Subject: New spraying and spreading drone for our dealers

We build crop-care equipment in a small specialist works and sell it through farm dealers. They want a battery quadcopter that sprays liquid or spreads granules on plots too wet, steep or small for a tractor. We plan 500 a year. Dealers also do the repairs, with hand tools.

It must lift 14 kg of spray or of granules up to 4 mm, and put out a full load in one flight. Spraying is at 3 bar. It flies on the pack our dealers already stock: 44.4 V, 14 Ah, 150 x 217 x 76 mm, 3.9 kg. Hovering with a full tank may draw 4,200 W, and we need 0.16 h in the air from a full tank that empties on the way. Each rotor and its support must take 147 N of lift.

Ready to fly it may cover 2.0 m square. For the pickup it may measure 1.3 m at most in any direction, corner to corner included, and stand no higher than 660 mm. Empty, with battery and spreading gear, it may weigh 23 kg, so that two people can lift it. Nothing that turns may come closer than 40 mm to flat ground.

One person should change between liquid and granules at the field's edge in a quarter of an hour. The machine works in spray mist and fertiliser dust, and is hosed down every evening.

Works cost should stay under 4,000 euros without the battery. We have an assembly hall and a general machine shop. Outside we buy from the usual trades: foundries, moulders of plastics and rubber, sheet-metal and welding shops, extruders, composite and tube suppliers, board assemblers, coaters, and printing bureaus for small runs.

**Design reasoning**

**What the load asks of each rotor**

I budget 17.5 kg empty with battery and spreader. With 14 kg on board that is 31.5 kg, or 7.9 kg a rotor. The structure's worst case is 147 N up at one rotor. The payload, battery and tank hang low in the middle, so their weight must reach the arms through the landing gear and the centre frame.

**1. Large propellers on arms that fold**

Rigid arms with folding blades must keep the motors within 584 mm of the centre to fit 1.3 m from corner to corner. With 123 mm between neighbouring tips they leave room for 703 mm propellers. Hover power goes with one over the diameter, so they would need 832/703 = 1.18 times the power, about 5,000 W. That breaks the limit.

The arms therefore fold. The rotors stand 675 mm from the centre and carry 832 mm propellers. Open, the aircraft covers 955 + 832 = 1,787 mm each way. Each arm swings 90 degrees about an upright pin 305 mm out, and the blades lie back along it. The motor axes then lie 494 mm from the centre and the guards reach 559 mm, so it stows within 1,120 mm in any direction.

Arms that pull off would stow smaller, but twelve leads and four hoses would be parted at every move. I keep them whole, with slack at the fold.

**2. A fold without play**

At the pin the moment is 147 N x 0.37 m = 54 N m. A simple latch needs clearance, and the propeller would magnify it. Instead a sleeve on an M45 x 1.5 thread draws a 5 degree cone over the root knuckle's nose. Ten turns move it 15 mm, which frees the 14 mm of overlap. The sleeve's thinnest wall is 1.5 mm; if it carried all the bending, it would see 49 N m / 3,160 mm³ = 15.5 MPa. A sprung ratchet pawl in 30 notches stops it from turning loose.

The arms are bought carbon tubes, 40 x 37 mm. At the clamp's outer edge they see 147 N x 0.516 m / 1,683 mm³ = 45 MPa. Pegs fix each tube's angle, so a dealer can change an arm without setting the rotor upright.

**3. Direct drive, with the controller under each motor**

| At one rotor | Needed | Available |
|---|---|---|
| Hover, full | 2.83 N m | 2.8 N m rated |
| Full thrust | 5.3 N m at 4,130 rpm | 5.35 N m peak |

A gearbox would allow a smaller motor, but adds a wet, dusty wear part at each corner. A bought 100 rpm/V outrunner kit turns the propeller directly, on two 6901 bearings. At 4,130 rpm it needs 41.3 V before losses, so full thrust isn't shown on a sagging 44.4 V pack; the winding has to be matched to the pack's lowest voltage.

Controllers in the body would need three heavy phase leads in each arm, and would heat a closed shell. In the pods they need two, and their finned covers hang in the propeller's wash.

The blades are glass-filled nylon, moulded over an aluminium insert. Their pull at full speed is estimated at 2.7 kN. Over the eye's (28.4 - 10.2) x 13 = 237 mm² that is 11 MPa on average; the peak at the bore is higher and has to be tested.

**4. A V-shaped tank round the battery**

A plain tank with the pack behind it puts 3.9 kg some 230 mm off centre, or 8.8 N m. Each rear rotor would carry 4.6 N more, and the motors have no rating to spare. So the tank is a V: the pack slides into the hollow on top, and the liquid runs to one outlet in the middle.

The tank is rotomoulded HDPE, because at 500 a year a blow mould is hard to pay back. The fixing inserts sit in blind pockets, so no screw pierces the wall. Slots and 5.5 mm holes take up the moulding's scatter.

The tank hangs on two bars between the legs. The legs are drawn through aluminium seats onto the lower centre plate, so these screws never clamp on the plastic shell.

**5. One outlet for two jobs**

The spreader and a conical spray cap share the outlet under a four-piece band. The unused cap rides on the drive box, still on its hose.

- **Spray:** four 015 nozzles pass about 0.6 L/min each at 3 bar, so 14 L take 5.9 minutes. The pump is rated at 5 L/min and 3.5 bar; what hoses and valves leave of that at the nozzles has to be measured.
- **Gate:** three windows, 22.5 mm from inner to outer edge, let 4 mm grains through without bridging easily. A servo turns one shutter under all three. Stalled on an end stop it could bend the shutter's tab, so the drive board's limits for its travel must be set just short of the stops, which isn't in the model yet.
- **Disc:** throwing 14 kg in 5 minutes from 105 mm radius at 1,300 rpm takes 0.047 x 136 x 0.105² = 0.07 N m. The motor is rated at 0.25 N m.

**6. Leads that can be unplugged in the field**

Two pairs of battery leads rise into a power board between the centre plates. Plus and minus run side by side to spare the compass. The battery plug is the only isolator. The motors' supply has no fuses, because one that blew would drop the aircraft.

Pod leads have enough slack for the cover to drop 40 mm with everything plugged in. Slit rubber seals go round leads that already carry plugs. The hoses run outside the arms in clips.

**How the pieces are made**

- **Laser-cut aluminium:** centre plates, bearers, brackets, hub caps. Carbon plates would be lighter, but the cost target decides for 2 mm aluminium.
- **Die-cast A380:** pods, clamp caps and finned covers. At 2,000 of each a year a die pays, and it asks for draft and even walls.
- **Turned or milled aluminium:** knuckles, sleeves, motor carriers, bells, hubs.
- **Injection-moulded:** ASA shells and boxes; PA6-GF30 blades, saddles, band and spreader parts; PP caps.
- **Bent aluminium tube:** legs, bent soft and then aged.
- **Rubber and sponge:** flat seals die cut, flanged ones moulded.
- **Bought:** motor kits, bearings, carbon tubes, servo, pump, nozzles, radars, avionics, battery.

**Order of assembly**

1. Fit inserts, bearers, battery tray, radars, pump and drive box to the tank.
2. Join legs and skids, and clamp them to the bearers.
3. Build the centre frame, lay it in the lower shell and screw both to the legs.
4. Add knuckles, outer arms, sleeves and catches. Build each pod with its motor and controller, clamp it on, then fit the propeller.
5. Band on the spreader and park the spray cap.
6. Fit battery, canopy and filler caps.

For service, a pod comes off with four screws once its leads and hose are free, and a blade comes off with its hub cap. The spreading disc drops off with four screws.

**Check against the brief**

| Target | Verdict |
|---|---|
| 14 kg payload | Missed as drawn: full hover is 1% over the motors' rated torque at 17.5 kg empty, and 9% over at 20 kg. Peak lift is put at 4 x 14.7 = 58.8 kg against 34 kg. Tank volume to be checked by filling; 14 kg of urea, at some 0.75 kg/L, need 18.7 L and won't fit, so the tank must grow or the buyer rule out such light granules |
| 4,200 W in full hover | Missed. At the 17.5 kg budgeted, the shafts take 4 x 2.83 N m x 318 rad/s = 3,600 W, and motors and controllers must reach 86%. The pieces as drawn come to about 20 kg, and would need 3,600 x (34 / 31.5)^1.5 / 4,200 = 96% |
| 0.16 h | To be tested. At 20 kg empty, an average of about 3,360 W uses 538 of 622 Wh, or 86%; the pack's maker has to say how much may be drawn |
| 147 N a rotor | Not shown. Bending alone gives 45 MPa in the tube and 15.5 MPa in the sleeve; the tube's strength in its clamps and the sleeve's tightening load have to be worked out, knuckles and pods to be tested |
| 2.0 m open, 1.3 m stowed | Met: 1.79 m square, and 1.12 m in any direction |
| 660 mm high | Met: 593 mm, over the blade bolts |
| 23 kg empty | 17.5 kg budgeted, about 20 kg as drawn; to be weighed |
| 40 mm over ground | Met: 51 mm under the disc's screws |
| Full load in one flight | To be tested. By the nozzles' rating, spray takes 5.9 of the 9.6 minutes |
| 4 mm granules | Windows fit; flow to be tested |
| Stocked pack | Nominally 1 mm of play in length and width, which 0.5 mm of tolerance on both pack and tray would use up; the tray needs more room |
| Quarter-hour change | To be timed. The band has four bolts with lock nuts |
| Mist, dust, hosing | To be tested. The battery and payload plugs have no water rating, and need sealed types or covers |
| Repair with hand tools | Met for arms, pods and blades, which are screwed or clamped on. An outer tube is bonded to its knuckle, so the two are changed together |
| 4,000 euros | Not costed. Aluminium plates, the rotomoulded tank and bought tubes serve it; suppliers' prices and assembly hours have to be added up |

Weak spots, and what they call for:

- **Mass:** aluminium plates and turned knuckles bring the empty mass to about 20 kg. Full hover then needs some 9% more than the rated torque until the first 3 kg are out, and exceeds 4,200 W. Weight must come out of plates and knuckles, and larger propellers with stronger motors must carry what stays over 17 kg; their sizes have to be worked out within the 2.0 m square.
- **Rotors:** losing one rotor loses the aircraft. The flight controller therefore fences it in over ground cleared of people. The fence's margin has to be worked out from height and speed and tried in flight with 14 kg of water on board, when it brakes worst; beside roads and paths this may leave a strip untreated.

The model that follows doesn't have the changes yet that are called for here, in the table and in the sections above. They and the fence's margin hold up its release.

design.py (build123d, millimetres) builds the pieces and their assembly, and ends with product, the parts list, where each made piece names the folder of its shop programs. Its other words: bodies: what moves as one, the first standing still; joins: how the copies of a body hold; joints: a tree, each at 0 in the pose drawn; stops: copies that meet at the end of a range; loops: pins that close a linkage; springs: their two ends; cables: drawn only; order: each copy with the way it comes from, and how far; show: about six seconds of the product at work; along: threaded on before the wire is fixed; carries: the load of its use; yearly: how many are made in a year; spec: the ratings, loads, sizes and flows of such a product; drives: what moves each axis; tools: tool points with their payload; balances: it walks, flies, swims or balances. Part 1 of 5:

FILE: design.py
import functools
import math
from bisect import bisect

from build123d import *


# ---- Layout
ARM_Z = 518  # the arms' axes above the ground
ARM_ANGLES = (225, 315, 45, 135)  # front left, front right, rear right, rear left, seen from the nose
PROP_ANGLES = (-39, 45, 135, 47)
REACH = 675  # centre to rotor
FOLD = 305  # centre to the fold's pin
TUBE_D, TUBE_BORE = 40, 37
ROOT_TUBE = (90, 290)  # from, to, along the arm
OUTER_TUBE = (345, 615)
CLIP_STATIONS = (238, 491)
CLIP_DROP, CLIP_W, CLIP_WALL, CLIP_GRIP, HOSE_D = 36, 6, 1.3, 0.3, 8
CLEAR = {3: 3.4, 4: 4.5, 5: 5.5}  # clearance holes
CORE = {2.5: 2.05, 3: 2.5, 4: 3.3, 5: 4.2, 6: 5}  # tap drills
CLINCH_HOLE, WASHER = 5.4, (9, 4.3, 0.8)  # for self-clinching nuts M4; ISO 7089 M4
PILOT = 2.3  # for tapping screws of 2.9
BOARD_T = 1.6

# ---- Centre frame
PLATE_T, CLAMP_H, CLAMP_W, CLAMP_L = 2, 26, 62, 64
CLAMP_STATIONS, CLAMP_SCREW_Y = (100, 154), 26
CLAMP_WALLS, CLAMP_POST, CLAMP_WINDOW, CLAMP_SLIT, CLAMP_LEAD_IN = (4, 2.5), 10, 32, 3, 0.6  # walls across and along the tube
TUBE_PEG_U, PEG_HOLE = 105, 4.1  # a screw through the upper plate clocks each root tube, and sets its reach
FLOOR_Z = ARM_Z - CLAMP_H - PLATE_T  # underside of the lower plate
DECK_Z = ARM_Z + CLAMP_H + PLATE_T  # top of the upper plate
PLATE_TIP, PLATE_NOSE, PLATE_WAIST = (166, 33), (70, 174), (124, 42)
POWER_BOARD, POWER_HOLES, POWER_RISE, LEAD_PAD_HOLE = 110, 76, 10, 5.5
LEAD_X, LEAD_Y, LEAD_D, LEAD_PAIR = 41, 87.5, 7, 7.8  # the battery's leads rise here, in two pairs
BATTERY_PADS, OUTLET_AT, OUTLET_POLES = ((20, 44), (13, 33)), (46, 26), 7.2  # on the power board; an XT60 pair stands upright, under a well of the deck
THROTTLE_U, DECK_PLUG_X, PULSE_PLUG_X, NOSE_PLUG, PAYLOAD_OUTLET = 36, 48, -39, (-14, -47), (12, -47)
DECK_WELL, FLOOR_WELL = (52, 32, 76), (92, 34, 56)  # x, width, length
FOAM_PAD, PAD_T = (32, 44, 4), 3
AVIONICS = {"Flight controller": ((0, 0), (46, 72, 18)), "Power module": ((-98, 0), (34, 54, 14)), "Bus hub": ((98, 0), (40, 60, 13)),
            "Radio": ((0, 100), (70, 50, 17)), "Satellite receiver": ((0, -98), (54, 54, 15))}  # place, size

# ---- Shells
SHELL_WALL, SHELL_CORNER = 2.3, 6
FACETS = ((0, 200), (30, 200), (68, 151), (45, 176), (90, 176))  # the way that each facet of a quarter faces, and its distance, at the seam
STEP_Z, BELLY_Z = 482, 463
SHELL_LEVELS = ((ARM_Z, (0, 0, 0, 0, 0)), (506, (0.4, 0.4, 0.4, 0.4, 0.4)), (STEP_Z, (8, 8, 4, 1.4, 6)))  # height, each facet's inset
CANOPY_LEVELS = ((ARM_Z, (0, 0, 0, 0, 0)), (550, (5, 5, 3, 1.2, 5)), (600, (34, 34, 20, 14, 38)))
BELLY_TOP, BELLY_FOOT = (152, 126, 62), (112, 103, 24)  # half width, half length, corner
ROOF = ((0, 576), (24, 573), (47, 566), (67, 561), (84, 568), (103, 579), (126, 581), (147, 578), (168, 567), (192, 545))  # across: crown, valley, shoulder
ROOF_RISE = ((-215, -3), (-108, 5), (0, 8), (108, 5), (215, -3))  # along
LIP_H, LIP_T, SEAM_GAP, SEAM_SEAL, ROOF_WALL = 2.3, 1.1, 1, 1.5, 2  # a sponge strip lies on the lip
BEZEL_SEAL = (90, 6, 0.5)
COLLAR_D, COLLAR_GROOVE = 52, 46
PLUG_AT, PLUG_HOLE, LEAD_HOLE = (78, 70), 25, 18
BELLY_LEADS = ((4.5, 0, 5), (-4, -3, 3), (-4, 3, 3))  # payload and radars, through the front right grommet: place and diameter
BELLY_RIB_X, BELLY_RIB_Y, BELLY_DENT = 38, (-97, 76), (95, -10, 20, 26)
CANOPY_SCREWS = ((1, -34), (4, -40))  # facet, place along it
CANOPY_SCREW_Z = 524
BEZEL_Y, BEZEL_Z, BEZEL_W, BEZEL_H, BEZEL_DEPTH, BEZEL_WALL = -202, 505, 91, 26, 22, 2
LAMP_X, LAMP_D, LENS_D, BEZEL_SCREW_X, CHIN_Y = 33, 18, 16, 18, -191.5
CHIN_NUB = (-188, 5, 1.5)  # place, diameter, height
ANTENNA, ANTENNA_Z, COAX_D = (50, 14, 1), 496, 1.4  # one on each side wall, where no metal lies between it and the ground
NOSE_BOARD, NOSE_BOARD_AT, NOSE_PADS = (80, 19), 11, -9

# ---- Folding joint; x from its pin
PIN_Y, PIN_D, FOLD_ANGLE = 10, 8, 90
SOCKET_D, BARREL_D, NOSE_D, WAY_D = 46, 58, 45.8, 27
SOCKET_X, BARREL_X, WEB_X, FACE_X, OUTER_END = -53, (-13, 9.5), -10, 33, 106
THREAD_D, THREAD_PITCH, THREAD_X, SLEEVE_TURNS, CONE_ANGLE = 45, 1.5, 76, 10, 5
THREAD_ROOM, PIN_BORE, TONGUE_HOLE = 0.1, 8.03, (21, 14)  # both threads and the tongue's eye are cut free for their hard coat
SLOT_H, SLOT_Y, SLOT_R, TONGUE_W, NOSE_STEP = 28, -14, 6.5, 16, 2.5
EAR_W, EAR_SCREW_Z, EAR_SCREWS, EAR_SEAT, SLIT_W, SLIT_END = 18, 24.3, (-45, -27), 5, 2.5, -19
PEG_X, OUTER_PEG_X = -36, 60  # screws that clock the tubes
FLAT_Z, KEYWAY_W = -25.5, 18
HINGE_WASHER, HINGE_BUSH, BUSH_BORE = (15, 8.4, 1), (12, 8.1, 8), 12.1
DISC_SPRING, DISC_SPRING_FITTED = (16, 8.2, 0.9), 1  # DIN 2093 A 16, 1.25 high when free
SPRING_WELL, PIN_HEAD, PIN_HEAD_D, PIN_SEAT_Z, PIN_THREAD, PIN_RELIEF = (16.5, 20), (11, 3), 13, -18, (6, 7), (4.6, 1.5)
SLEEVE_D, SLEEVE_X = 54, 19
NOTCHES, NOTCH_W, NOTCH_X = 30, 2.5, 25  # the sleeve's crown
TOOTH_X, TOOTH_H, TOOTH_Y, RAMP, HEEL_X = (19.6, 22.4), 1.3, -1.2, 30, 12  # the catch's pawl
CATCH_PIVOT, CATCH_KNOB, CATCH_T, CATCH_OPEN, CATCH_HALF = (4, -39), (55, -50), 8, 10, 5.5
CATCH_SPRING_X, CATCH_SCREWS, BRACKET_T, CHEEK_T, CATCH_PIN = -9, (-2.5, 4.5), 3.2, 4.2, (4, 18)
SPRING = {"wire": 0.8, "outer": 5, "active_coils": 8, "free_length": 16, "fitted_length": 13}

# ---- Pod; from the motor's axis, at the arm's height
POD_R, POD_TOP, POD_FOOT, POD_WALL, POD_DECK, SEAT_RISE, CLAMP_GAP = 45, 8, -26, 2.6, 3, 0.6, 1
POD_PEG, POD_GASKET, THIN_GASKET, THIN_GAP = (-85, 2), (88.8, 84), 1, 0.8  # the peg: place and height
TROUGH_R, TROUGH_END, POD_SCREWS, POD_SCREW_Y, POD_BOSS_H = 22.5, -108, (-73, -97), 24.5, 11
TROUGH_WINDOWS, TROUGH_WINDOW_Y, TROUGH_WINDOW_D = (-64, -86), 10.5, 7
TROUGH_DRAIN_X, TROUGH_DRAIN_D = -54, 5  # in the floor between the tube's end and the pod, so that no water stands on the leads' seal
COVER_SCREW_R, COVER_T, FIN_DEPTH, FIN_PITCH = 39.5, 2.6, 13, 8
MOTOR_SCREW_R, PILOT_D, PHASE_HOLE, POD_WAY = 18, 27, (33, 11), (-8, 14)
SEAL_T, SEAL_GRIP, SEAL_SLIT, PHASE_FLANGE, GROMMET_LIP = 3, 0.8, 0.1, 0.8, 2
ARM_LEADS, PHASE_LEAD, LAMP_LEAD = ((-2, 2.7, 3.6), (-2, -2.7, 3.6), (3.2, 0, 2.5)), (2.5, 3), 2  # plus, minus, throttle: place and diameter
GUARD_R, GUARD_W, GUARD_ANGLES, GUARD_TOP, RAIL_T = 62, 7, (-60, -30, 0, 30, 60), 40, 2
ESC_D, ESC_FLAT, ESC_NOTCH, ESC_SCREW_R, ESC_PAD, ESC_PAD_T, ESC_PAD_D, BULLET_H = 81, 32.5, (39.5, 7.6), 36, 1, 1.2, 62, 8
TAIL_ROOM = (6, 1.2)  # in cover and pad, under each bullet's soldered tail: diameter and depth
# On the motor board, whose x points along the arm to the centre. Each lead crosses the pod to its socket, so that the cover drops 40 with all plugged in.
ESC_PADS = {"plus": (-8, -5), "minus": (-8, 5), "throttle": (-17.6, -6), "lamp": (16.5, -23.2), "phases": ((28.5, -13), (28.5, 0), (28.5, 13))}
STEM_D, STEM_Z, NOZZLE_SOCKET, STEM_HOSE_Z = 18, (-130, -48), (24, -76), -90
STEM_HOLLOW, STEM_WAY, SPIGOT_BORE, NIPPLE_SEAT = (12, -82), 5.5, (8, 10), 8
STEM_SCREWS, STEM_SCREW_SEAT, STEM_PLAY = (-55, -69), (11.5, 6.5), 0.1  # two screws draw the stem against its socket: heights; their spot faces' distance and diameter
LENS_R, LENS_Z, LENS_ANGLE, LENS_WALL = (31, 49.6), (-39, -14), 38, 1.8
LENS_LIP, LENS_WINDOW, LENS_SPONGE, LENS_GAP = (30, 47.3, 39.5), (33, 44.2, 34), 1.5, 1  # the sponge frame under the cover's lip: radii and half angle
LAMP_R, LAMP_BOARD, LAMP_SCREW_ANGLE, LAMP_WAY = 38.5, (10, 32), 20, 6  # the board: width, half angle

# ---- Motor and propeller
STATOR_D, STATOR_BORE, STATOR_Z, SLOTS, POLES, CARRIER_D = 81, 46, (16, 36), 36, 40, 49
RING_D, RING_BORE, RING_Z = 88.6, 85.6, (9, 43.5)
SHAFT_D, BEARING_D, BEARING_W, BEARING_Z = 12, 24, 6, (10, 31)  # 6901-2RS, with a rubber seal on each side
END_CAP, END_CAP_Z = (4, 1.5, 1), 4.6  # shuts the bore under the bearings: height, rim, floor
BELL_Z, BELL_VENT, SHAFT_HEAD, SHAFT_BORE = (41, 48), (32, 16, 8), (16, 3), (8, 44)  # the bore: diameter and end
HUB_T, HUB_BLOCK, HUB_CAP_T, HUB_SCREW, HUB_END_R, HUB_HOLLOW = 5, (30, 34), 4, 11, 13, (22, 4)
PIVOT_X, ROOT_T, ROOT_R, WASHER_T, WAVE_GAP, BUSH_D = 30, 13, 14.2, 0.5, 1, 10
BLADE_GATE, GATE_STUB = (5.5, 4), 0.2  # behind the eye: width and depth, and what is left when it is cut off
TANG_T, TANG_R, TANG_TAPER, TANG_TIP = 2, 10, 29, (60, 2.5)  # the insert in the blade's root: thickness, eye, start of the taper, end and half its width there
TANG_KEYS, TANG_KEY_D = ((20, -4), (20, 4), (31, 0), (42, 0)), 3  # holes through which the melt keys it
TANG_PILOT = (9, 2, 4)  # a pair of pins pinches it in the mould, under the hub's cap: station, their pilot, their shoulder
HUB_GAP = WAVE_GAP + ROOT_T + 2 * WASHER_T
BLADE_Z = BELL_Z[1] + HUB_T + WAVE_GAP + WASHER_T + ROOT_T / 2
# From the pivot: station, leading edge, trailing edge, pitch angle, thickness, rise, fullness (0 a bar, 1 an aerofoil)
BLADE = ((16, 15, -15, 0, 12.4, 0, 0), (34, 14, -14, 6, 8, -0.2, 0.4), (60, 17, -21, 16, 6.1, -0.8, 0.9), (95, 22, -30, 20, 5, -2.5, 1), (140, 23, -31, 17, 4.6, -4.5, 1),
         (195, 23, -27, 13, 4.2, -5, 1), (255, 21, -22, 9.5, 3.6, -3.5, 1), (315, 18, -17, 7, 3, -2.5, 1), (360, 12, -13, 6, 2.4, -3.5, 1), (378, 6, -12, 6, 2, -5.5, 1), (386, -2, -11, 6, 1.6, -8.5, 1))
BLADE_EDGE = 0.9  # a pair lifts 7.8 kg at 3020 rpm and 2.8 N m, and 14.7 kg at 4130 rpm

# ---- Landing gear
LEG_D, LEG_WALL, LEG_BEND = 18, 1.5, 45
COUPLING_D, COUPLING_L, SKID_D, SKID_X, SKID_Y, COUPLING_SCREW = 27, 56, 20, 240, 200, 13
LEG_Z, LEG_Y, SKID_Z = STEP_Z - LEG_D / 2, 150, COUPLING_D / 2
LEG_PATH = ((3, -LEG_Y, LEG_Z), (143, -LEG_Y, LEG_Z), (217, -318, 113), (SKID_X, -258, SKID_Z), (SKID_X, -SKID_Y, SKID_Z))  # the right front leg's corners
SADDLE_X, SADDLE_W, SADDLE_SCREW, SADDLE_EAR, SADDLE_GAP = (12, 61), 14, 17, 4.7, 0.3
SEAT_W, SEAT_COLLAR, LEG_DOWEL = 9, (1.6, 5), (4, 12)
BEAM_W, BEAM_H, BEAM_HALF, BEAM_T, BEAM_END, BEAM_WINDOW = 54, 18, 77, 1.5, 70.5, (30, 26, 8)
PLUG_SADDLES_Z, PLUG_SIDE, PLUG_PLATE_T, PLUG_SPACER = (428, 390), 23, 2, (6, 3.2, 10)
PLUG_SECTION, SOCKET_ENDS, PLUG_GRIP = (20, 12), (-7, 19), 24  # XT90; the ends are down the leg from the plate's middle
PLUG_NOSE, PLUG_SCREWS_X, PLUG_THREAD = (10, 1), (-3, 5), 7  # the nose: its length, and the shroud's wall

# ---- Tank
TANK_WALL, TANK_EDGE = 3, 8
TANK_PAD, TANK_TAPER, TANK_CREASE, TANK_LEAN = (56, 122), 5.5, (280, 351), 12  # half width and half depth of the middle; degrees
TANK_TILT, HOLLOW_SLOPE, HOLLOW = 12, 15, (35, 276)
BEARER_Z, BEARER_W, BEARER_T, BEARER_HALF, BEARER_SCREWS = 361, 26, 4, 226, (-75, -25, 25, 75)
TANK_SLOT = (8.5, 5.5)  # for screws M4 in the moulding, whose inserts stray by 1%: length and width
TANK_WASHER = (12, 4.3, 1.6)  # DIN 7349 M4, thick enough to bridge the slot
NUT_D, NUT_FLANGE, NUT_L, NUT_POCKET = 7, 0.8, 9.5, 11  # barbed inserts M4, set hot in blind pockets
NECK_AT, NECK_D, NECK_H, NECK_FLAT, MOUTH_D, MOUTH_H = (283, 437), 134, 34, 0.6, 113, 17
FILLER_CORE, FILLER_DEPTH, FILLER_PITCH, FILLER_FLANK, FILLER_CREST, FILLER_GROOVE, FILLER_PLAY, FILLER_START = 123, 2, 6, 15, 2.2, 3.2, 0.7, 3.7  # trapezoidal thread
CAP_D, CAP_H, CAP_WALL, CAP_RIBS, GASKET_T, GASKET_GAP = 136, 21, 2.5, 24, 2, 1.6
CAP_DOME, BREATHER, RELIEF_HOLES = (5, 2.2), (6, 16, 11), (5.4, 1.6)  # the dome's height and wall; the valve's stem, umbrella and bill; radius and diameter
OUTLET_R, BEAD_R, WAIST_R, BEAD_Z, OUTLET_BORE, BAND_FLANK = 63, 62, 57, (143.5, 152.5), 104, 20
LAND_Z, OUTLET_SEAL, OUTLET_GAP = BEAD_Z[0] + 0.8, (2 * BEAD_R + 2, 110, 5), 3.2  # the bead's face is routed flat for a sponge ring
SUMP_SLOPE, SUMP_R, SUMP_WALL, DRAIN_D, DRAIN_AXIS = 22, 10, 3, 12, 9  # the spray cap and its elbow
PARK_R, PARK_ANGLE, PARK_POST, THUMB_HEAD, PARK_INSERT = 67, -38, 10, (16, 3.5), (5, 8)  # where it rides while the spreader is on
PAD_NUTS, SHELF_NUT_Y = (35, (211, 252)), 70
TRAY_T, TRAY_Z, TRAY_HALF, TRAY_LIP, TRAY_FOOT, TRAY_BEND = 2, 310, (76, 111), (140, 340), 22, 2
TRAY_SLOTS, TRAY_LUG = (5, 27, 18, 184), (75.5, 86, 104, 326)  # slots: count, pitch, width, length; lugs: inner face, from, to, top
TRAY_L, TRAY_ARCH = 164, (104, 293.5)  # the arch between the feet: width and top
BATTERY, STRAP, STRAP_Z = (150, 217, 76), (25, 1.5), 300.5
BATTERY_PLUG, BATTERY_SOCKET, BATTERY_PLUG_Z, LEAD_LOOP = (100, 22, 22), (90, 14, 8), 370, (159, 434)  # in the pack's back, and the leads' slack
RADAR, RADAR_Z, ALTIMETER, SHELF, SHELF_Z, SHELF_SCREWS = (62, 22, 62), 237, (76, 52, 18), (110, 64), 194, (47, (-22, -52))
PUMP_PLATE, PUMP_PLATE_T = ((-98, 204), (-24, 204), (-11, 179), (11, 179), (24, 204), (60, 204), (135, 221), (135, 312), (40, 312), (30, 303), (-98, 303)), 3
PUMP_WINDOWS = (((0, 243), (52, 46)), ((-67, 243), (48, 46)), ((-33, 280), (72, 14)))  # place, size
PUMP, PUMP_AT, PUMP_FEET = (123, 52, 76), (-33, 243), (60, 62)
BOX, BOX_AT, BOX_WALL, BOX_SCREW, DRIVE_BOARD, DRIVE_HOLES = (86, 68, 52), (88, 266), 2, 40, (78, 58), (68, 48)
DRIVE_PLUG_Y, DRIVE_PLUG_H, BOX_LEAD, BOX_NOTCH, BOX_SPONGE, BOX_GAP = 18, 15.5, 4.5, (30, 10), 2, 1.3
LINE_PLUGS = {"Motor plug": ((-32, 142, 181), (19, 58)), "Servo plug": ((-14, 142, 172), (10, 50))}  # upper end; diameter and length
METER_AT, METER_EARS, METER_AXIS, LEVEL_AT = (-62, 295), 26, 15, (0, 190)
SUCTION_D, PUMP_PORTS, TEE_Z = 10, ((12, 18), (-12, 40)), 339
FORK_AT = (98, -60, 358)

# ---- Spreader
BAND_Z, BAND_R, BAND_LIP, BAND_SPLIT, BAND_EAR, BAND_BOLT = (135, 157), (63.2, 66), 58, 0.75, (74, 5), (70, 149)
BAND_STOP = 6  # a land round each bolt's hole
FUNNEL_Z, FUNNEL_WALL, THROAT_R = (122, 139, LAND_Z - OUTLET_GAP), 2.5, 44
WINDOWS, WINDOW_R, WINDOW_ANGLE, SHUTTER_T, SHUTTER_Z = 3, (17, 39.5), 56, 1.5, 120.2
SERVO_Y, SERVO_Z, CRANK, CRANK_SWING = 108, 108, 56, 45
SERVO_HOLES = [(x, y) for x in (-34.85, 14.65) for y in (-5, 5)]  # standard servo, 49.5 x 10
SERVO_CASE = (-10.1, 40.4, 20)  # its middle from the output, length and width
GATE_SWING = math.degrees(math.atan2(CRANK * math.sin(math.radians(CRANK_SWING)), SERVO_Y - CRANK * math.cos(math.radians(CRANK_SWING))))
HOUSING_D, NECK_SCREW_R, LID_SCREW_R, SPIDER_Z, SPIDER_BORE, SPINDLE_D, SPINDLE_Z = 55, 11.5, 18.5, (79, 82), 22, 8, (56, 132.4)
SMALL_BEARING_Z, DISC_STATOR_Z, SHAFT_SEAL, SEAL_Z, DISC_LEAD = (85, 112), 96, (14, 4), (79.5, 120.5), (125, 107.7, 7)  # the lead: angle, height, hole
LID_SPIGOT, LID_TOP, LID_RING, LID_GROOVE, LID_PEG_Z = (51, 87.6), 91, (48.5, 1), (88.4, 89.9), 85.6  # diameter and top; an O-ring above three radial screws
PRELOAD_SPRING = (12.8, 15.6, 0.9)  # on the upper bearing, which slides in its seat: bore, diameter and fitted height
HOOD_R, HOOD_Z, HOOD_T = 70, 79, 2.2
WEB_T, WEB_TOP, WEB_ROOT, CROSS_WEB_Y, SHELF_DRAIN = 1.8, 103, 135, 95.5, (8, 80, 10)  # webs tie the servo's posts to the throat: their top there, and the left one's angle
DISC_R, DISC_Z, DISC_T, DISC_DISH, VANES, VANE_TOP = 105, 56, 2.5, 3, 8, 76
DISC_PLATE, DISC_SCREW_R, HUB_PIN_Z = (54, 3), 12, 71
DISC_FLANGE = (32, 5)  # of the hub, over the disc
STIRRER_Z, STIRRER, STIRRER_FLATS = 130.5, (76, 6, 2), 6  # length, width, thickness


# ---- Helpers
def sin(a):
    return math.sin(math.radians(a))


def cos(a):
    return math.cos(math.radians(a))


def tan(a):
    return math.tan(math.radians(a))


def around(r, a):
    return r * cos(a), r * sin(a)


def corners(x, y):
    return [(x, y), (-x, y), (-x, -y), (x, -y)]


def outline(points, radii=0, plane=Plane.XY):
    """A face through the points; radii: one for all corners, or one for each."""
    radii = radii if isinstance(radii, (list, tuple)) else [radii] * len(points)
    points = [Vector(*p) for p in points]
    if sum(a.cross(b).Z for a, b in zip(points, points[1:] + points[:1])) < 0:
        points, radii = points[::-1], radii[::-1]
    arcs = [rounded_corner(points[k - 1], p, points[(k + 1) % len(points)], r) for k, (p, r) in enumerate(zip(points, radii))]
    edges = []
    for arc, following in zip(arcs, arcs[1:] + arcs[:1]):
        if len(arc) == 3:
            edges.append(Edge.make_three_point_arc(*arc))
        edges.append(Edge.make_line(arc[-1], following[0]))
    return plane * Face(Wire(edges))


def rounded_corner(before, corner, after, r):
    """Start, middle and end of the arc that rounds a corner."""
    if not r:
        return [corner]
    a, b = (before - corner).normalized(), (after - corner).normalized()
    half = a.get_angle(b) / 2
    return [corner + a * (r / tan(half)), corner + (a + b).normalized() * (r / sin(half) - r), corner + b * (r / tan(half))]


def half_section(points, radii=0):
    """Half a section for a revolve: (radius, z) about Z, or (x, radius) about X."""
    return outline(points, radii, Plane.XZ)


def level(z):
    return Plane.XY.offset(z)


def sector(r0, r1, a0, a1, z=0):
    with BuildSketch(level(z)) as sketch:
        with BuildLine():
            for r in (r0, r1):
                ThreePointArc(*[around(r, a) for a in (a0, (a0 + a1) / 2, a1)])
            for a in (a0, a1):
                Line(around(r0, a), around(r1, a))
        make_face()
    return sketch.sketch


def boss(x, y, z0, z1, d, draft=1.5):
    """A round boss that is d across at its free end z1, and grows toward z0."""
    return Solid.make_cone(d / 2, d / 2 + abs(z1 - z0) * tan(draft), abs(z1 - z0), Plane((x, y, z1), z_dir=(0, 0, z0 - z1)))


def rod(start, along, d, length):
    return Solid.make_cylinder(d / 2, length, Plane(tuple(start), z_dir=tuple(along)))


def rib(x, y, length, width, z0, z1, angle=0, draft=1, r=0):
    """A rib or wall of that size at its free end z1, which grows toward z0."""
    grow = abs(z1 - z0) * tan(draft)
    ends = [outline(corners(length / 2 + g, width / 2 + g), r and r + g, level(z)) for z, g in ((z0, grow), (z1, 0))]
    return Pos(x, y) * Rot(0, 0, angle) * Solid.make_loft([f.outer_wire() for f in ends], ruled=True)


def hole(at, along, d, depth, **more):
    return {"at": [round(v, 3) for v in at], "along": [round(v, 5) for v in along], "d": d, "depth": depth, **more}


def tapped(at, along, m, thread, depth=None):
    return hole(at, along, CORE[m], depth or thread + 2.5, tap=m, tap_depth=thread)


def drill(holes):
    """Cuts the holes from the piece that is being built; threads stand at their major diameter."""
    tools = []
    for h in holes:
        r, start = h["d"] / 2, [(0, -0.5)]
        if "tap" in h:
            start += [(h["tap"] / 2, -0.5), (h["tap"] / 2, min(h["tap_depth"], h["depth"] - 0.1)), (r, min(h["tap_depth"], h["depth"] - 0.1))]
        else:
            r = h.get("ream", h["d"]) / 2
            start += [(r, -0.5)]
        shape = Solid.revolve(half_section([*start, (r, h["depth"]), (0, h["depth"] + (0 if h.get("flat") else r / tan(59)))]), 360, Axis.Z)
        tools.append(Plane(tuple(h["at"]), z_dir=tuple(h["along"])) * shape)
    add(tools, mode=Mode.SUBTRACT)


UP, DOWN = (0, 0, 1), (0, 0, -1)


# ---- Centre frame
def on_arms(u, v):
    return [(u * cos(a) - w * sin(a), u * sin(a) + w * cos(a)) for a in ARM_ANGLES for w in (-v, v)]


def whole(quarter):
    """An outline from its front right quarter."""
    half = quarter + [(x, -y) for x, y in quarter[::-1]]
    return half + [(-x, y) for x, y in half[::-1]]


CLAMP_U = sum(CLAMP_STATIONS) / 2
CLAMP_SCREWS = [p for u in CLAMP_STATIONS for p in on_arms(u, CLAMP_SCREW_Y)]
SADDLE_PLACES = [(s * x, y) for y in (-LEG_Y, LEG_Y) for s in (-1, 1) for x in SADDLE_X]
SADDLE_SCREWS = [(x, y + s * SADDLE_SCREW) for x, y in SADDLE_PLACES for s in (-1, 1)]
PLATE_ARM = on_arms(*PLATE_TIP)[2:4]


BEAM_ENDS = [(x, SADDLE_SCREW) for x in (-BEAM_END, BEAM_END)]
BEAM_NUTS = [(s * x, t * SADDLE_SCREW) for x in SADDLE_X for s, t in corners(1, 1)] + BEAM_ENDS
BEAM_SCREWS = corners(BEAM_END, LEG_Y - SADDLE_SCREW)
BEAM_WINDOWS = [(s * sum(SADDLE_X) / 2, 0) for s in (-1, 1)]
TUBE_PEGS = [around(TUBE_PEG_U, a) for a in ARM_ANGLES]


def arm_windows(start):
    return [Rot(0, 0, a) * outline([(u, v) for u, v in ((start, -19), (CLAMP_U + 18, -19), (CLAMP_U + 18, 19), (start, 19))], 10) for a in ARM_ANGLES]


def make_lower_plate():
    with BuildPart() as plate:
        with BuildSketch():
            add(outline(whole([(PLATE_NOSE[0], -PLATE_NOSE[1]), *PLATE_ARM, (PLATE_WAIST[0], -PLATE_WAIST[1])]), 6))
            with Locations((FLOOR_WELL[0], 0), (-FLOOR_WELL[0], 0)):
                RectangleRounded(*FLOOR_WELL[1:], 10, mode=Mode.SUBTRACT)
            with Locations((0, LEAD_Y), (0, -LEAD_Y)):
                SlotOverall(2 * LEAD_X + 11, 40, mode=Mode.SUBTRACT)
            Circle(42, mode=Mode.SUBTRACT)
            add(arm_windows(CLAMP_U - 18), mode=Mode.SUBTRACT)
            with Locations((0, LEG_Y), (0, -LEG_Y)), Locations(*BEAM_WINDOWS):
                RectangleRounded(*BEAM_WINDOW, mode=Mode.SUBTRACT)
            with Locations(*CLAMP_SCREWS, *SADDLE_SCREWS, *BEAM_SCREWS):
                Circle(CLEAR[4] / 2, mode=Mode.SUBTRACT)
            with Locations(*corners(POWER_HOLES / 2, POWER_HOLES / 2)):
                Circle(4.2 / 2, mode=Mode.SUBTRACT)  # self-clinching standoffs M3
        extrude(amount=PLATE_T)
    return plate.part


def make_upper_plate():
    with BuildPart() as plate:
        with BuildSketch():
            add(outline(whole([(44, -130), *PLATE_ARM, (PLATE_WAIST[0], -PLATE_WAIST[1])]), 6))
            with Locations((DECK_WELL[0], 0), (-DECK_WELL[0], 0)):
                RectangleRounded(*DECK_WELL[1:], 10, mode=Mode.SUBTRACT)
            with Locations((0, 52), (0, -52)):
                RectangleRounded(56, 38, 10, mode=Mode.SUBTRACT)
            add(arm_windows(TUBE_PEG_U + 10), mode=Mode.SUBTRACT)
            with Locations(*CLAMP_SCREWS):
                Circle(CLEAR[4] / 2, mode=Mode.SUBTRACT)
            with Locations(*TUBE_PEGS):
                Circle(CLINCH_HOLE / 2, mode=Mode.SUBTRACT)
        extrude(amount=PLATE_T)
    return plate.part


def make_leg_beam():
    """A channel on the lower plate over four saddles: it carries the moment from leg to leg. Its +y side faces the centre."""
    y, t = BEAM_W / 2 - BEAM_T, BEAM_T
    with BuildPart() as beam:
        extrude(bent_strip([(-y, BEAM_H), (-y, t), (y, t), (y, BEAM_H)], t, t, Plane.YZ), amount=BEAM_HALF, both=True)
        with BuildSketch():
            with Locations(*BEAM_WINDOWS):
                RectangleRounded(*BEAM_WINDOW)
            with Locations(*BEAM_NUTS):
                Circle(CLINCH_HOLE / 2)
        extrude(amount=t, mode=Mode.SUBTRACT)
    return beam.part


SEAT_L, SEAT_T = 2 * SADDLE_SCREW + SEAT_W, FLOOR_Z - STEP_Z
LEG_SEAT_HOLES = [*[hole((0, s * SADDLE_SCREW, SEAT_T), DOWN, CLEAR[4], SEAT_T + 1) for s in (-1, 1)], hole((0, 0, SEAT_T), DOWN, 3.8, SEAT_T + 3, ream=LEG_DOWEL[0] - 0.03)]


def make_leg_seat():
    """Stands between leg and lower plate in a window of the shell, so that the saddle's screws draw on metal."""
    with BuildPart() as seat:
        with BuildSketch():
            SlotOverall(SEAT_L, SEAT_W, rotation=90)
        extrude(amount=SEAT_T)
        drill(LEG_SEAT_HOLES)
    return seat.part


CLAMP_POSTS = corners(CLAMP_STATIONS[1] - CLAMP_U, CLAMP_SCREW_Y)
CLAMP_HOLES = [*[tapped((x, y, -CLAMP_H), UP, 4, CLAMP_H + 1, CLAMP_H + 4) for x, y in CLAMP_POSTS], *[hole((x, y, CLAMP_H), DOWN, CLEAR[4], CLAMP_H) for x, y in CLAMP_POSTS]]


def clamp_section():
    """Outside and inside of the extrusion: a box with a post in each corner."""
    x, y, (across, along) = CLAMP_L / 2, CLAMP_W / 2, CLAMP_WALLS
    return corners(x, y), whole([(x - CLAMP_POST, along - y), (x - CLAMP_POST, CLAMP_POST - y), (x - across, CLAMP_POST - y)])


def make_root_clamp():
    """Grips the tube in both cross walls, and is the web between the plates."""
    outside, inside = clamp_section()
    with BuildPart() as clamp:
        with BuildSketch():
            add(outline(outside))
            add(outline(inside), mode=Mode.SUBTRACT)
        extrude(amount=CLAMP_H, both=True)
        add([rod((-CLAMP_L, 0, 0), (1, 0, 0), TUBE_D, 2 * CLAMP_L), rod((0, -CLAMP_W, 0), (0, 1, 0), CLAMP_WINDOW, 2 * CLAMP_W)], mode=Mode.SUBTRACT)
        add(Solid.make_cone(TUBE_D / 2 + CLAMP_LEAD_IN, TUBE_D / 2, CLAMP_LEAD_IN, Plane((CLAMP_L / 2, 0, 0), z_dir=(-1, 0, 0))), mode=Mode.SUBTRACT)
        Box(CLAMP_L, CLAMP_W, CLAMP_SLIT, align=(Align.CENTER, Align.MIN, Align.CENTER), mode=Mode.SUBTRACT)
        drill(CLAMP_HOLES)
    return clamp.part


def make_power_board():
    with BuildPart() as board:
        with BuildSketch():
            RectangleRounded(POWER_BOARD, POWER_BOARD, 12)
            with Locations(*corners(POWER_HOLES / 2, POWER_HOLES / 2)):
                Circle(1.6, mode=Mode.SUBTRACT)
            with Locations(*[(s * x, y) for x, y in BATTERY_PADS for s in (-1, 1)]):
                Circle(LEAD_PAD_HOLE / 2, mode=Mode.SUBTRACT)
        extrude(amount=BOARD_T)
    return board.part


def make_module(name):
    """A cased avionics unit, with its top edge chamfered and the sockets in its sides."""
    w, l, h = AVIONICS[name][1]
    with BuildPart() as unit:
        with BuildSketch():
            RectangleRounded(w, l, 20 if name == "Satellite receiver" else 4)
        extrude(amount=h)
        chamfer(unit.edges().group_by(Axis.Z)[-1], 1.5)
        with Locations(*[(s * w / 2, y, h / 2 - 1) for s in (-1, 1) for y in ((0,) if name == "Satellite receiver" else (-l / 4, 0, l / 4))]):
            Box(5, 9, 5, mode=Mode.SUBTRACT)
        if name == "Radio":
            with Locations((12, 0, h)):
                Cylinder(15, 8, mode=Mode.SUBTRACT)  # its fan
                with PolarLocations(0, 7), Locations((8, 0, -2.5)):
                    Box(12, 1.5, 3)
            with Locations(*[(x, 0, h) for x in range(-28, -8, 4)]):
                Box(2, 36, 6, mode=Mode.SUBTRACT)
    return unit.part


def foam_pad(size):
    with BuildPart() as pad:
        with BuildSketch():
            RectangleRounded(*size)
        extrude(amount=PAD_T)
    return pad.part


def make_foam_pad():
    return foam_pad(FOAM_PAD)


def make_bezel_seal():
    return foam_pad(BEZEL_SEAL)


# ---- Shells
def facet_corners(insets, wall=0):
    lines = [(sin(a), -cos(a), d - i - wall) for (a, d), i in zip(FACETS, insets)]
    return whole([((c * e - b * f) / (a * e - b * d), (a * f - c * d) / (a * e - b * d)) for (a, b, c), (d, e, f) in zip(lines, lines[1:])])


def facet_face(z, insets, wall=0):
    hollow = [k % 8 in (2, 5) for k in range(16)]  # the corners beside the arms turn inward
    return outline(facet_corners(insets, wall), [SHELL_CORNER + (wall if h else -wall) for h in hollow], level(z))


def insets_at(levels, z):
    (z0, a), (z1, b) = levels[:2] if (z - levels[1][0]) * (levels[0][0] - levels[1][0]) > 0 else levels[1:]
    return [p + (q - p) * (z - z0) / (z1 - z0) for p, q in zip(a, b)]


def belly_face(z, size, wall):
    x, y, c = size
    return outline(whole([(x - c - wall * 0.5, wall * 1.4 - y), (x - wall * 2.2, c - y + wall * 0.1)]), 16, level(z))


@functools.cache
def shell_form(wall=0):
    """The lower shell's outside, or with a wall the room in it."""
    heights = (ARM_Z + bool(wall), SHELL_LEVELS[1][0], STEP_Z + wall)
    with BuildPart() as form:
        loft([facet_face(z, insets_at(SHELL_LEVELS, z), wall) for z in heights], ruled=True)
        fillet(form.edges().group_by(Axis.Z)[0], 3.3 - wall)
        top, foot = Vector(*BELLY_TOP), Vector(*BELLY_FOOT)
        size = lambda z: tuple(foot + (top - foot) * ((z - BELLY_Z) / (STEP_Z - BELLY_Z)))
        loft([belly_face(z, size(z), wall) for z in (STEP_Z + wall, BELLY_Z + wall)], ruled=True)
        fillet(form.edges().group_by(Axis.Z)[0], 8 - wall)
    return form.part


def seam_band(inset, z0, z1):
    return Solid.make_loft([facet_face(z, [(z - ARM_Z) * 0.04] * 5, inset).outer_wire() for z in (z0, z1)], ruled=True)


def arm_notches():
    return [rod((*around(FACETS[3][1] - 12, a), ARM_Z), (*around(1, a), 0), COLLAR_GROOVE - 0.3, 16) for a in ARM_ANGLES]


def canopy_screw_planes():
    """Where each canopy screw bears; z points out of the wall."""
    planes = []
    for facet, along in CANOPY_SCREWS:
        a, d = FACETS[facet]
        lean = CANOPY_LEVELS[1][1][facet] / (CANOPY_LEVELS[1][0] - ARM_Z)
        d -= lean * (CANOPY_SCREW_Z - ARM_Z)
        for sx, sy in corners(1, 1):
            planes.append(Plane((sx * (d * sin(a) + along * cos(a)), sy * (along * sin(a) - d * cos(a)), CANOPY_SCREW_Z), z_dir=(sx * sin(a), -sy * cos(a), lean)))
    return planes


SEAM_TOP = ARM_Z + LIP_H + SEAM_GAP
BEZEL_SCREW_Y = BEZEL_Y + 17
BEZEL_FOOT = BEZEL_Z - BEZEL_H / 2
BEZEL_NUT_Z = BEZEL_FOOT + 2.5
CANOPY_HOLES = [hole(p.origin, -p.z_dir, 2.4, 4) for p in canopy_screw_planes()]
SHELL_HOLES = [hole(p.origin - p.z_dir * SHELL_WALL, -p.z_dir, 1.7, 9) for p in canopy_screw_planes()]


def screw_rib(seat, facet):
    """A rib on the lower shell's wall that stands up behind the canopy and takes one of its screws"""
    out = Vector(seat.z_dir.X, seat.z_dir.Y).normalized()
    side = Plane((seat.origin.X, seat.origin.Y, 0), x_dir=out, z_dir=out.cross(Vector(*UP)))
    face = lambda z: (CANOPY_SCREW_Z - z) * seat.z_dir.Z / math.hypot(seat.z_dir.X, seat.z_dir.Y) - SHELL_WALL / math.hypot(seat.z_dir.X, seat.z_dir.Y)
    top, foot = CANOPY_SCREW_Z + 4, STEP_Z + 1.5
    wall = -0.6 - insets_at(SHELL_LEVELS, foot)[facet]
    shape = [(face(top), top), (-12, top), (-12.6, foot), (wall, foot), (-0.9, SHELL_LEVELS[1][0]), (-0.9, ARM_Z - 1), (face(ARM_Z + 1), ARM_Z + 1)]
    at = seat.origin - out * 6
    return Solid.extrude(outline(shape, plane=side.offset(-4)), side.z_dir * 8) & rib(at.X, at.Y, 16, 3.7, foot - 1, top + 1, math.degrees(math.atan2(out.Y, out.X)), 0.55)


def bezel_notch():
    return rib(0, BEZEL_Y + 4, BEZEL_W + 0.4, 14, ARM_Z + 5, BEZEL_FOOT)


def seat_windows():
    return [rib(x, y, SEAT_W + 0.2, SEAT_L + 0.2, FLOOR_Z, STEP_Z, draft=0.6, r=SEAT_W / 2) for x, y in SADDLE_PLACES]


def make_lower_shell(moulded=False):
    floor = STEP_Z + SHELL_WALL
    with BuildPart() as shell:
        add(shell_form())
        add(seam_band(SHELL_WALL - LIP_T, ARM_Z, ARM_Z + LIP_H))  # the lip that locates the canopy
        add([rib(x, sum(BELLY_RIB_Y) / 2, 4, BELLY_RIB_Y[1] - BELLY_RIB_Y[0], BELLY_Z + 1, BELLY_Z - 1, draft=15, r=1.5) for x in (-BELLY_RIB_X, BELLY_RIB_X)])
        add([boss(x, CHIN_Y, BEZEL_FOOT, STEP_Z + 3, 6, 3) for x in (-BEZEL_SCREW_X, BEZEL_SCREW_X)])  # two ribs under the bezel
        add(boss(0, CHIN_NUB[0], STEP_Z + 2, STEP_Z - CHIN_NUB[2], CHIN_NUB[1], 3))
        add(shell_form(SHELL_WALL), mode=Mode.SUBTRACT)
        extrude(facet_face(ARM_Z, [0] * 5, SHELL_WALL), amount=LIP_H + 1, mode=Mode.SUBTRACT)
        wall, high = SEAT_COLLAR
        add([rib(x, y, SEAT_W + 2 * wall, SEAT_L + 2 * wall, floor - 0.5, STEP_Z + high, r=SEAT_W / 2 + wall - 0.1) for x, y in SADDLE_PLACES])  # collars round the leg seats
        add([boss(x, BEZEL_SCREW_Y, floor - 0.5, BEZEL_FOOT + 0.2, 7) for x in (-BEZEL_SCREW_X, BEZEL_SCREW_X)])
        add([screw_rib(p, CANOPY_SCREWS[k // 4][0]) for k, p in enumerate(canopy_screw_planes())])
        add(arm_notches(), mode=Mode.SUBTRACT)
        add(bezel_notch(), mode=Mode.SUBTRACT)
        x, y, w, l = BELLY_DENT
        add([rib(s * x, y, w, l, BELLY_Z - 1, BELLY_Z + 0.8, draft=20, r=4) for s in (-1, 1)], mode=Mode.SUBTRACT)
        add(seat_windows(), mode=Mode.SUBTRACT)
        add([rod((x, BEZEL_SCREW_Y, STEP_Z - 1), UP, 3.2, 14) for x in (-BEZEL_SCREW_X, BEZEL_SCREW_X)], mode=Mode.SUBTRACT)
        add([rod((x, y, BELLY_Z - 2), UP, PLUG_HOLE, 6) for x, y in corners(*PLUG_AT)], mode=Mode.SUBTRACT)
        add([rod((x, LEAD_Y, BELLY_Z - 2), UP, LEAD_HOLE, 6) for x in (-LEAD_X, LEAD_X)], mode=Mode.SUBTRACT)
        if not moulded:
            drill(SHELL_HOLES)
    return shell.part


def roof_face(y, rise, wall):
    row = [(-x, z) for x, z in ROOF[:0:-1]] + list(ROOF)
    line = Edge.make_spline([Vector(x, y, z + rise) for x, z in row])
    points = [line.position_at(k / 40) + Vector(line.tangent_at(k / 40).Z, 0, -line.tangent_at(k / 40).X) * wall for k in range(41)]
    feet = [Vector(p.X, y, ARM_Z - 10) for p in (points[-1], points[0])]
    return Face(Wire([Edge.make_spline(points, parameters=list(range(41))), *(Edge.make_line(a, b) for a, b in zip([points[-1], *feet], [*feet, points[0]]))]))


@functools.cache
def canopy_form(wall=0):
    """The canopy's outside, or with a wall the room under it: facets all round, under a roof with a crown and two shoulders."""
    with BuildPart() as form:
        loft([facet_face(z, insets_at(CANOPY_LEVELS, z), wall * k) for z, k in ((ARM_Z - bool(wall), 1), (CANOPY_LEVELS[1][0] - wall / 4, 1.05), (CANOPY_LEVELS[2][0], 1.15))], ruled=True)
        loft([roof_face(y, rise, min(wall, ROOF_WALL)) for y, rise in ROOF_RISE], mode=Mode.INTERSECT)
    return form.part


def make_canopy(moulded=False):
    with BuildPart() as canopy:
        add(canopy_form())
        add(canopy_form(SHELL_WALL), mode=Mode.SUBTRACT)
        add(seam_band(SHELL_WALL - LIP_T - 0.15, ARM_Z - 1, SEAM_TOP), mode=Mode.SUBTRACT)
        add(arm_notches(), mode=Mode.SUBTRACT)
        if not moulded:
            drill(CANOPY_HOLES)
    return canopy.part


def seam_seal(axis):
    """The sponge strip in the canopy's rebate, from one arm's collar to the next, on the side toward that axis."""
    with BuildPart() as strip:
        add(seam_band(SHELL_WALL - LIP_T, SEAM_TOP - SEAM_SEAL, SEAM_TOP))
        add(seam_band(SHELL_WALL - 0.1, SEAM_TOP - SEAM_SEAL, SEAM_TOP), mode=Mode.SUBTRACT)
        add(arm_notches(), mode=Mode.SUBTRACT)
        add(strip.solids().sort_by(axis)[-1], mode=Mode.REPLACE)
    return strip.part


def make_side_seal():
    return seam_seal(Axis.X)


def make_end_seal():
    return seam_seal(Axis.Y)


def make_arm_collar():
    r, g, o = TUBE_D / 2, COLLAR_GROOVE / 2, COLLAR_D / 2
    with BuildPart() as collar:
        revolve(half_section([(r, -6), (o, -6), (o, -3.6), (g, -3.6), (g, 0.2), (o, 0.2), (o, 3), (g, 6), (r, 6)], [0, 1, 0, 0, 0, 0, 1.5, 1.5, 0]), Axis.Z)
    return collar.part


BEZEL_HOLES = [hole((x, -BEZEL_H / 2, BEZEL_Y - BEZEL_SCREW_Y), (0, 1, 0), 3.2, 4.5) for x in (-BEZEL_SCREW_X, BEZEL_SCREW_X)]


def make_camera_bezel(moulded=False):
    """Its face lies on z = 0 and looks along +z; y is up."""
    w, h = BEZEL_W / 2, BEZEL_H / 2
    with BuildPart() as bezel:
        loft([outline([(-w - 5 + g, -h - 1 + g), (w + 5 - g, -h - 1 + g), (w + 0.6 - g, h + 1 - g), (-w - 0.6 + g, h + 1 - g)], 1.5, level(z)) for z, g in ((-BEZEL_WALL, 0), (0, 0.2))], ruled=True)
        add(rib(0, 0, BEZEL_W - 0.6, BEZEL_H - 0.6, -BEZEL_WALL, -BEZEL_DEPTH, draft=0.8, r=2))
        add(rib(0, 0, BEZEL_W - 5.4, BEZEL_H - 5.4, -BEZEL_DEPTH - 1, -BEZEL_WALL, draft=0.8, r=1), mode=Mode.SUBTRACT)
        add([boss(x, 0, -1, -NOSE_BOARD_AT, 6) for x in (-BEZEL_SCREW_X, BEZEL_SCREW_X)])
        add([rod((x, 0, -NOSE_BOARD_AT), UP, PILOT, 9) for x in (-BEZEL_SCREW_X, BEZEL_SCREW_X)], mode=Mode.SUBTRACT)
        add([rod((x, 0, 1), DOWN, d, 4) for x, d in ((-LAMP_X, LAMP_D), (0, LENS_D), (LAMP_X, LAMP_D))], mode=Mode.SUBTRACT)
        if not moulded:
            drill(BEZEL_HOLES)
    return bezel.part

def make_nose_board():
    with BuildPart() as board:
        with BuildSketch():
            RectangleRounded(*NOSE_BOARD, 2)
            with Locations((-BEZEL_SCREW_X, 0), (BEZEL_SCREW_X, 0)):
                Circle(1.6, mode=Mode.SUBTRACT)
            Circle(2.5, mode=Mode.SUBTRACT)  # for the camera's lead
        extrude(amount=BOARD_T)
    return board.part


def make_camera():
    with BuildPart() as camera:
        with Locations((0, 0, -4.5)):
            Box(19, 19, 5)
        revolve(half_section([(0, -2), (LENS_D / 2 - 0.05, -2), (LENS_D / 2 - 0.05, 2), (6, 2), (5, 1), (3, 1.8), (0, 2.1)]), Axis.Z)
    return camera.part


def make_lamp_optic():
    with BuildPart() as optic:
        revolve(half_section([(0, -5.5), (4, -5.5), (LAMP_D / 2 + 0.6, -3), (LAMP_D / 2 + 0.6, -2), (LAMP_D / 2 - 0.05, -2), (LAMP_D / 2 - 0.05, 0.5), (5, 1.5), (0, 1.8)]), Axis.Z)
    return optic.part


def antenna_plane():
    """The inside of the lower shell's right wall; z points into the shell."""
    wall = lambda z: Vector(FACETS[4][1] - insets_at(SHELL_LEVELS, z)[4] - SHELL_WALL, 0, z)
    return Plane(wall(ANTENNA_Z), x_dir=(0, 1, 0), z_dir=(wall(ANTENNA_Z + 1) - wall(ANTENNA_Z)).cross(Vector(0, 1, 0)))


def make_antenna():
    with BuildPart() as antenna:
        with BuildSketch():
            RectangleRounded(*ANTENNA[:2], 1)
        extrude(amount=ANTENNA[2])
    return antenna.part


def make_grommet(hole_d, flange, leads=(), dish=0, panel=SHELL_WALL):
    """Its web is closed but for the leads."""
    r, lip = hole_d / 2, GROMMET_LIP
    with BuildPart() as grommet:
        revolve(half_section([(0, lip), (r + flange, lip), (r + flange, 0), (r, 0), (r, -panel), (r + flange, -panel), (r + flange, -panel - lip), (0, -panel - lip)], [0, 1, 0, 0, 0, 0, 1, 0]), Axis.Z)
        if dish:
            add(rod((0, 0, 0), DOWN, dish, panel + lip), mode=Mode.SUBTRACT)
        for x, y, d in leads:
            add(rod((x, y, lip), DOWN, d, panel + 2 * lip), mode=Mode.SUBTRACT)
    return grommet.part


# ---- Arms and folding joints
def carbon_tube(span, pegs):
    with BuildPart() as tube:
        with BuildSketch(Plane.YZ.offset(span[0])):
            Circle(TUBE_D / 2)
            Circle(TUBE_BORE / 2, mode=Mode.SUBTRACT)
        extrude(amount=span[1] - span[0])
        add(pegs, mode=Mode.SUBTRACT)
    return tube.part


def make_root_tube():
    return carbon_tube(ROOT_TUBE, [rod((FOLD + PEG_X, 0, 0), (0, s, 0), 3.1, TUBE_D) for s in (-1, 1)] + [rod((TUBE_PEG_U, 0, 0), UP, PEG_HOLE, TUBE_D)])


def make_outer_tube():
    return carbon_tube(OUTER_TUBE, [rod((FOLD + OUTER_PEG_X, 0, 0), DOWN, 3.1, TUBE_D), rod((REACH + POD_PEG[0], 0, 0), DOWN, PEG_HOLE, TUBE_D)])


SOCKET_FLOOR, OUTER_FLOOR = ROOT_TUBE[1] - FOLD, OUTER_TUBE[0] - FOLD
CONE_R = NOSE_D / 2 + (FACE_X - SLEEVE_X) * tan(CONE_ANGLE)  # at the sleeve's mouth
ROOT_KNUCKLE_OUTSIDE = [(SOCKET_X, BARREL_D / 2), (BARREL_X[1] - 1, BARREL_D / 2), (BARREL_X[1], BARREL_D / 2 - 1), (BARREL_X[1], CONE_R), (SLEEVE_X, CONE_R),
                        (FACE_X - 0.5, NOSE_D / 2 + 0.5 * tan(CONE_ANGLE)), (FACE_X, NOSE_D / 2 - 0.5)]
ROOT_KNUCKLE_INSIDE = [(FACE_X, WAY_D / 2), (WEB_X, WAY_D / 2), (WEB_X, TUBE_BORE / 2), (SOCKET_FLOOR, TUBE_BORE / 2), (SOCKET_FLOOR, TUBE_D / 2), (SOCKET_X + 0.6, TUBE_D / 2), (SOCKET_X, TUBE_D / 2 + 0.6)]
ROOT_KNUCKLE_HOLES = [*[tapped((x, 0, FLAT_Z), UP, 3, 6, 8) for x in CATCH_SCREWS], *[tapped((PEG_X, s * SOCKET_D / 2, 0), (0, -s, 0), 3, 5.5, 7) for s in (-1, 1)]]
PIN_HOLE = tapped((0, PIN_Y, PIN_SEAT_Z), DOWN, PIN_THREAD[0], 12, 14)
EAR_HOLES = [tapped((x, -EAR_SEAT, EAR_SCREW_Z), (0, 1, 0), 3, 21, 23) for x in EAR_SCREWS]


def socket_outline():
    """Round, but drawn out on top for the clamp's screws."""
    r, big, y = SOCKET_D / 2, BARREL_D / 2, EAR_W / 2
    z = math.sqrt(big * big - y * y)
    touch = around(r, math.degrees(math.atan2(z, y) - math.acos(r / big)))
    with BuildSketch(Plane.YZ.offset(SOCKET_X)) as sketch:
        with BuildLine():
            ThreePointArc(touch, (0, -r), (-touch[0], touch[1]))
            Line((-touch[0], touch[1]), (-y, z))
            ThreePointArc((-y, z), (0, big), (y, z))
            Line((y, z), touch)
        make_face()
    return sketch.sketch


def make_root_knuckle():
    with BuildPart() as knuckle:
        revolve(half_section([(BARREL_X[0], BARREL_D / 2), *ROOT_KNUCKLE_OUTSIDE[1:], (FACE_X, 0), (BARREL_X[0], 0)]), Axis.X)
        extrude(socket_outline(), amount=BARREL_X[0] - SOCKET_X, dir=(1, 0, 0))
        revolve(half_section([*ROOT_KNUCKLE_INSIDE, (SOCKET_X, 0), (FACE_X, 0)]), Axis.X, mode=Mode.SUBTRACT)
        end = Plane.YZ.offset(FACE_X)
        extrude(outline([(SLOT_Y, -SLOT_H / 2), (BARREL_D, -SLOT_H / 2), (BARREL_D, SLOT_H / 2), (SLOT_Y, SLOT_H / 2)], SLOT_R, end), amount=-FACE_X - TONGUE_W / 2, mode=Mode.SUBTRACT)
        extrude(outline([(PIN_Y, -BARREL_D), (BARREL_D, -BARREL_D), (BARREL_D, BARREL_D), (PIN_Y, BARREL_D)], plane=end), amount=-NOSE_STEP, mode=Mode.SUBTRACT)  # room for the swing
        with Locations((0, 0, FLAT_Z)):
            Box(-2 * BARREL_X[0], KEYWAY_W, 5, align=(Align.CENTER, Align.CENTER, Align.MAX), mode=Mode.SUBTRACT)  # keys the catch's bracket
        with BuildSketch(level(TUBE_D / 2 - 1)):
            SlotCenterPoint((SOCKET_X, 0), (SLIT_END, 0), SLIT_W)
        extrude(amount=12, mode=Mode.SUBTRACT)
        add([rod((0, PIN_Y, z), UP, d, BARREL_D) for d, z in (SPRING_WELL, (BUSH_BORE, 0), (PIN_D, PIN_SEAT_Z))], mode=Mode.SUBTRACT)
        add([rod((x, -EAR_SEAT, EAR_SCREW_Z), (0, -1, 0), 6, 20) for x in EAR_SCREWS], mode=Mode.SUBTRACT)
        add([rod((x, -EAR_SEAT, EAR_SCREW_Z), (0, 1, 0), CLEAR[3], EAR_SEAT) for x in EAR_SCREWS], mode=Mode.SUBTRACT)
        drill([*ROOT_KNUCKLE_HOLES, *EAR_HOLES, PIN_HOLE])
    return knuckle.part


TONGUE_H, TONGUE_R = SLOT_H - 2 * HINGE_WASHER[2], TONGUE_W / 2 - 0.5
OUTER_BORE, OUTER_WAY = TUBE_D + 0.15, (-7, 14)
OUTER_KNUCKLE_HOLES = [hole((OUTER_PEG_X, 0, -THREAD_D / 2), UP, 3.1, 6), hole((TONGUE_HOLE[0], PIN_Y + TONGUE_W / 2, 0), (0, -1, 0), TONGUE_HOLE[1], TONGUE_W + 1)]
OUTER_KNUCKLE_OUTSIDE = [(FACE_X, THREAD_D / 2 - 0.2), (THREAD_X - 0.5, THREAD_D / 2 - 0.2), (THREAD_X, THREAD_D / 2), (OUTER_END - 1, THREAD_D / 2), (OUTER_END, THREAD_D / 2 - 1)]
OUTER_KNUCKLE_INSIDE = [(OUTER_END, OUTER_BORE / 2 + 0.5), (OUTER_END - 0.5, OUTER_BORE / 2), (OUTER_FLOOR, OUTER_BORE / 2), (OUTER_FLOOR, TUBE_BORE / 2 - 1), (OUTER_FLOOR - 2, TUBE_BORE / 2 - 1)]


def make_outer_knuckle():
    with BuildPart() as knuckle:
        revolve(half_section([(FACE_X, 0), *OUTER_KNUCKLE_OUTSIDE, *OUTER_KNUCKLE_INSIDE, (OUTER_FLOOR - 2, 0)]), Axis.X)
        with BuildSketch():
            with Locations((0, PIN_Y)):
                add(outline([(FACE_X, -TONGUE_W / 2), (FACE_X, TONGUE_W / 2), (TONGUE_W / 2, TONGUE_W / 2), (0, TONGUE_R), (0, -TONGUE_R), (TONGUE_W / 2, -TONGUE_W / 2)]))
                Circle(TONGUE_R)
                Circle(PIN_BORE / 2, mode=Mode.SUBTRACT)
        extrude(amount=TONGUE_H / 2, both=True)
        add(rod((-TONGUE_W, 0, 0), (1, 0, 0), BARREL_D, FACE_X + TONGUE_W) - rod((-TONGUE_W, 0, 0), (1, 0, 0), 2 * OUTER_KNUCKLE_OUTSIDE[0][1], FACE_X + TONGUE_W), mode=Mode.SUBTRACT)
        add(rod((FACE_X, OUTER_WAY[0], 0), (1, 0, 0), OUTER_WAY[1], 10), mode=Mode.SUBTRACT)  # the leads' way
        drill(OUTER_KNUCKLE_HOLES)
    return knuckle.part


SPRING_PAIR = DISC_SPRING_FITTED + DISC_SPRING[2]
SPRINGS_Z = TONGUE_H / 2 + HINGE_BUSH[2] + SPRING_PAIR  # where the two nested pairs meet
PIN_NECK_Z, PIN_TIP_Z = SPRINGS_Z + SPRING_PAIR, PIN_SEAT_Z - PIN_THREAD[1]
HINGE_PIN = [(PIN_THREAD[0] / 2 - 0.7, PIN_TIP_Z), (PIN_THREAD[0] / 2, PIN_TIP_Z + 0.7), (PIN_THREAD[0] / 2, PIN_SEAT_Z), (PIN_D / 2 - 0.3, PIN_SEAT_Z), (PIN_D / 2 - 0.02, PIN_SEAT_Z + 0.5), (PIN_D / 2 - 0.02, PIN_NECK_Z),
             (PIN_HEAD_D / 2, PIN_NECK_Z), (PIN_HEAD_D / 2, PIN_NECK_Z + PIN_HEAD[1])]


def make_hinge_pin():
    """A shoulder bolt. Seated, it holds four disc springs at 1900 N on bush, tongue and washer: 4.8 N m of friction keep the arm where it is put."""
    with BuildPart() as pin:
        revolve(half_section([(0, PIN_TIP_Z), *HINGE_PIN, (0, HINGE_PIN[-1][1])]), Axis.Z)
        with BuildSketch(level(PIN_NECK_Z)):
            Circle(PIN_HEAD_D)
            RegularPolygon(PIN_HEAD[0] / 2, 6, major_radius=False, mode=Mode.SUBTRACT)
        extrude(amount=PIN_HEAD[1], mode=Mode.SUBTRACT)
        with BuildSketch(level(PIN_SEAT_Z)):
            Circle(PIN_D)
            Circle(PIN_RELIEF[0] / 2, mode=Mode.SUBTRACT)
        extrude(amount=-PIN_RELIEF[1], mode=Mode.SUBTRACT)
    return pin.part


def make_disc_spring():
    """As fitted; its outer edge lies on z = 0."""
    (outer, inner, t), high = DISC_SPRING, DISC_SPRING_FITTED
    with BuildPart() as spring:
        revolve(half_section([(outer / 2, 0), (outer / 2, t), (inner / 2, high), (inner / 2, high - t)]), Axis.Z)
    return spring.part


SLEEVE_THREAD_X, SLEEVE_RECESS = THREAD_X + 8, 51
SLEEVE_OUTSIDE = [(SLEEVE_X, SLEEVE_D / 2 - 1), (SLEEVE_X + 1, SLEEVE_D / 2), (OUTER_END - 8, SLEEVE_D / 2), (OUTER_END, SLEEVE_D / 2 - 3)]
SLEEVE_INSIDE = [(OUTER_END, THREAD_D / 2 + 0.2), (OUTER_END - 0.2, THREAD_D / 2), (SLEEVE_THREAD_X, THREAD_D / 2), (SLEEVE_THREAD_X, SLEEVE_RECESS / 2), (FACE_X + 5, SLEEVE_RECESS / 2), (FACE_X + 5, NOSE_D / 2),
                 (FACE_X, NOSE_D / 2), (SLEEVE_X + 0.5, CONE_R - 0.5 * tan(CONE_ANGLE)), (SLEEVE_X, CONE_R + 0.5)]
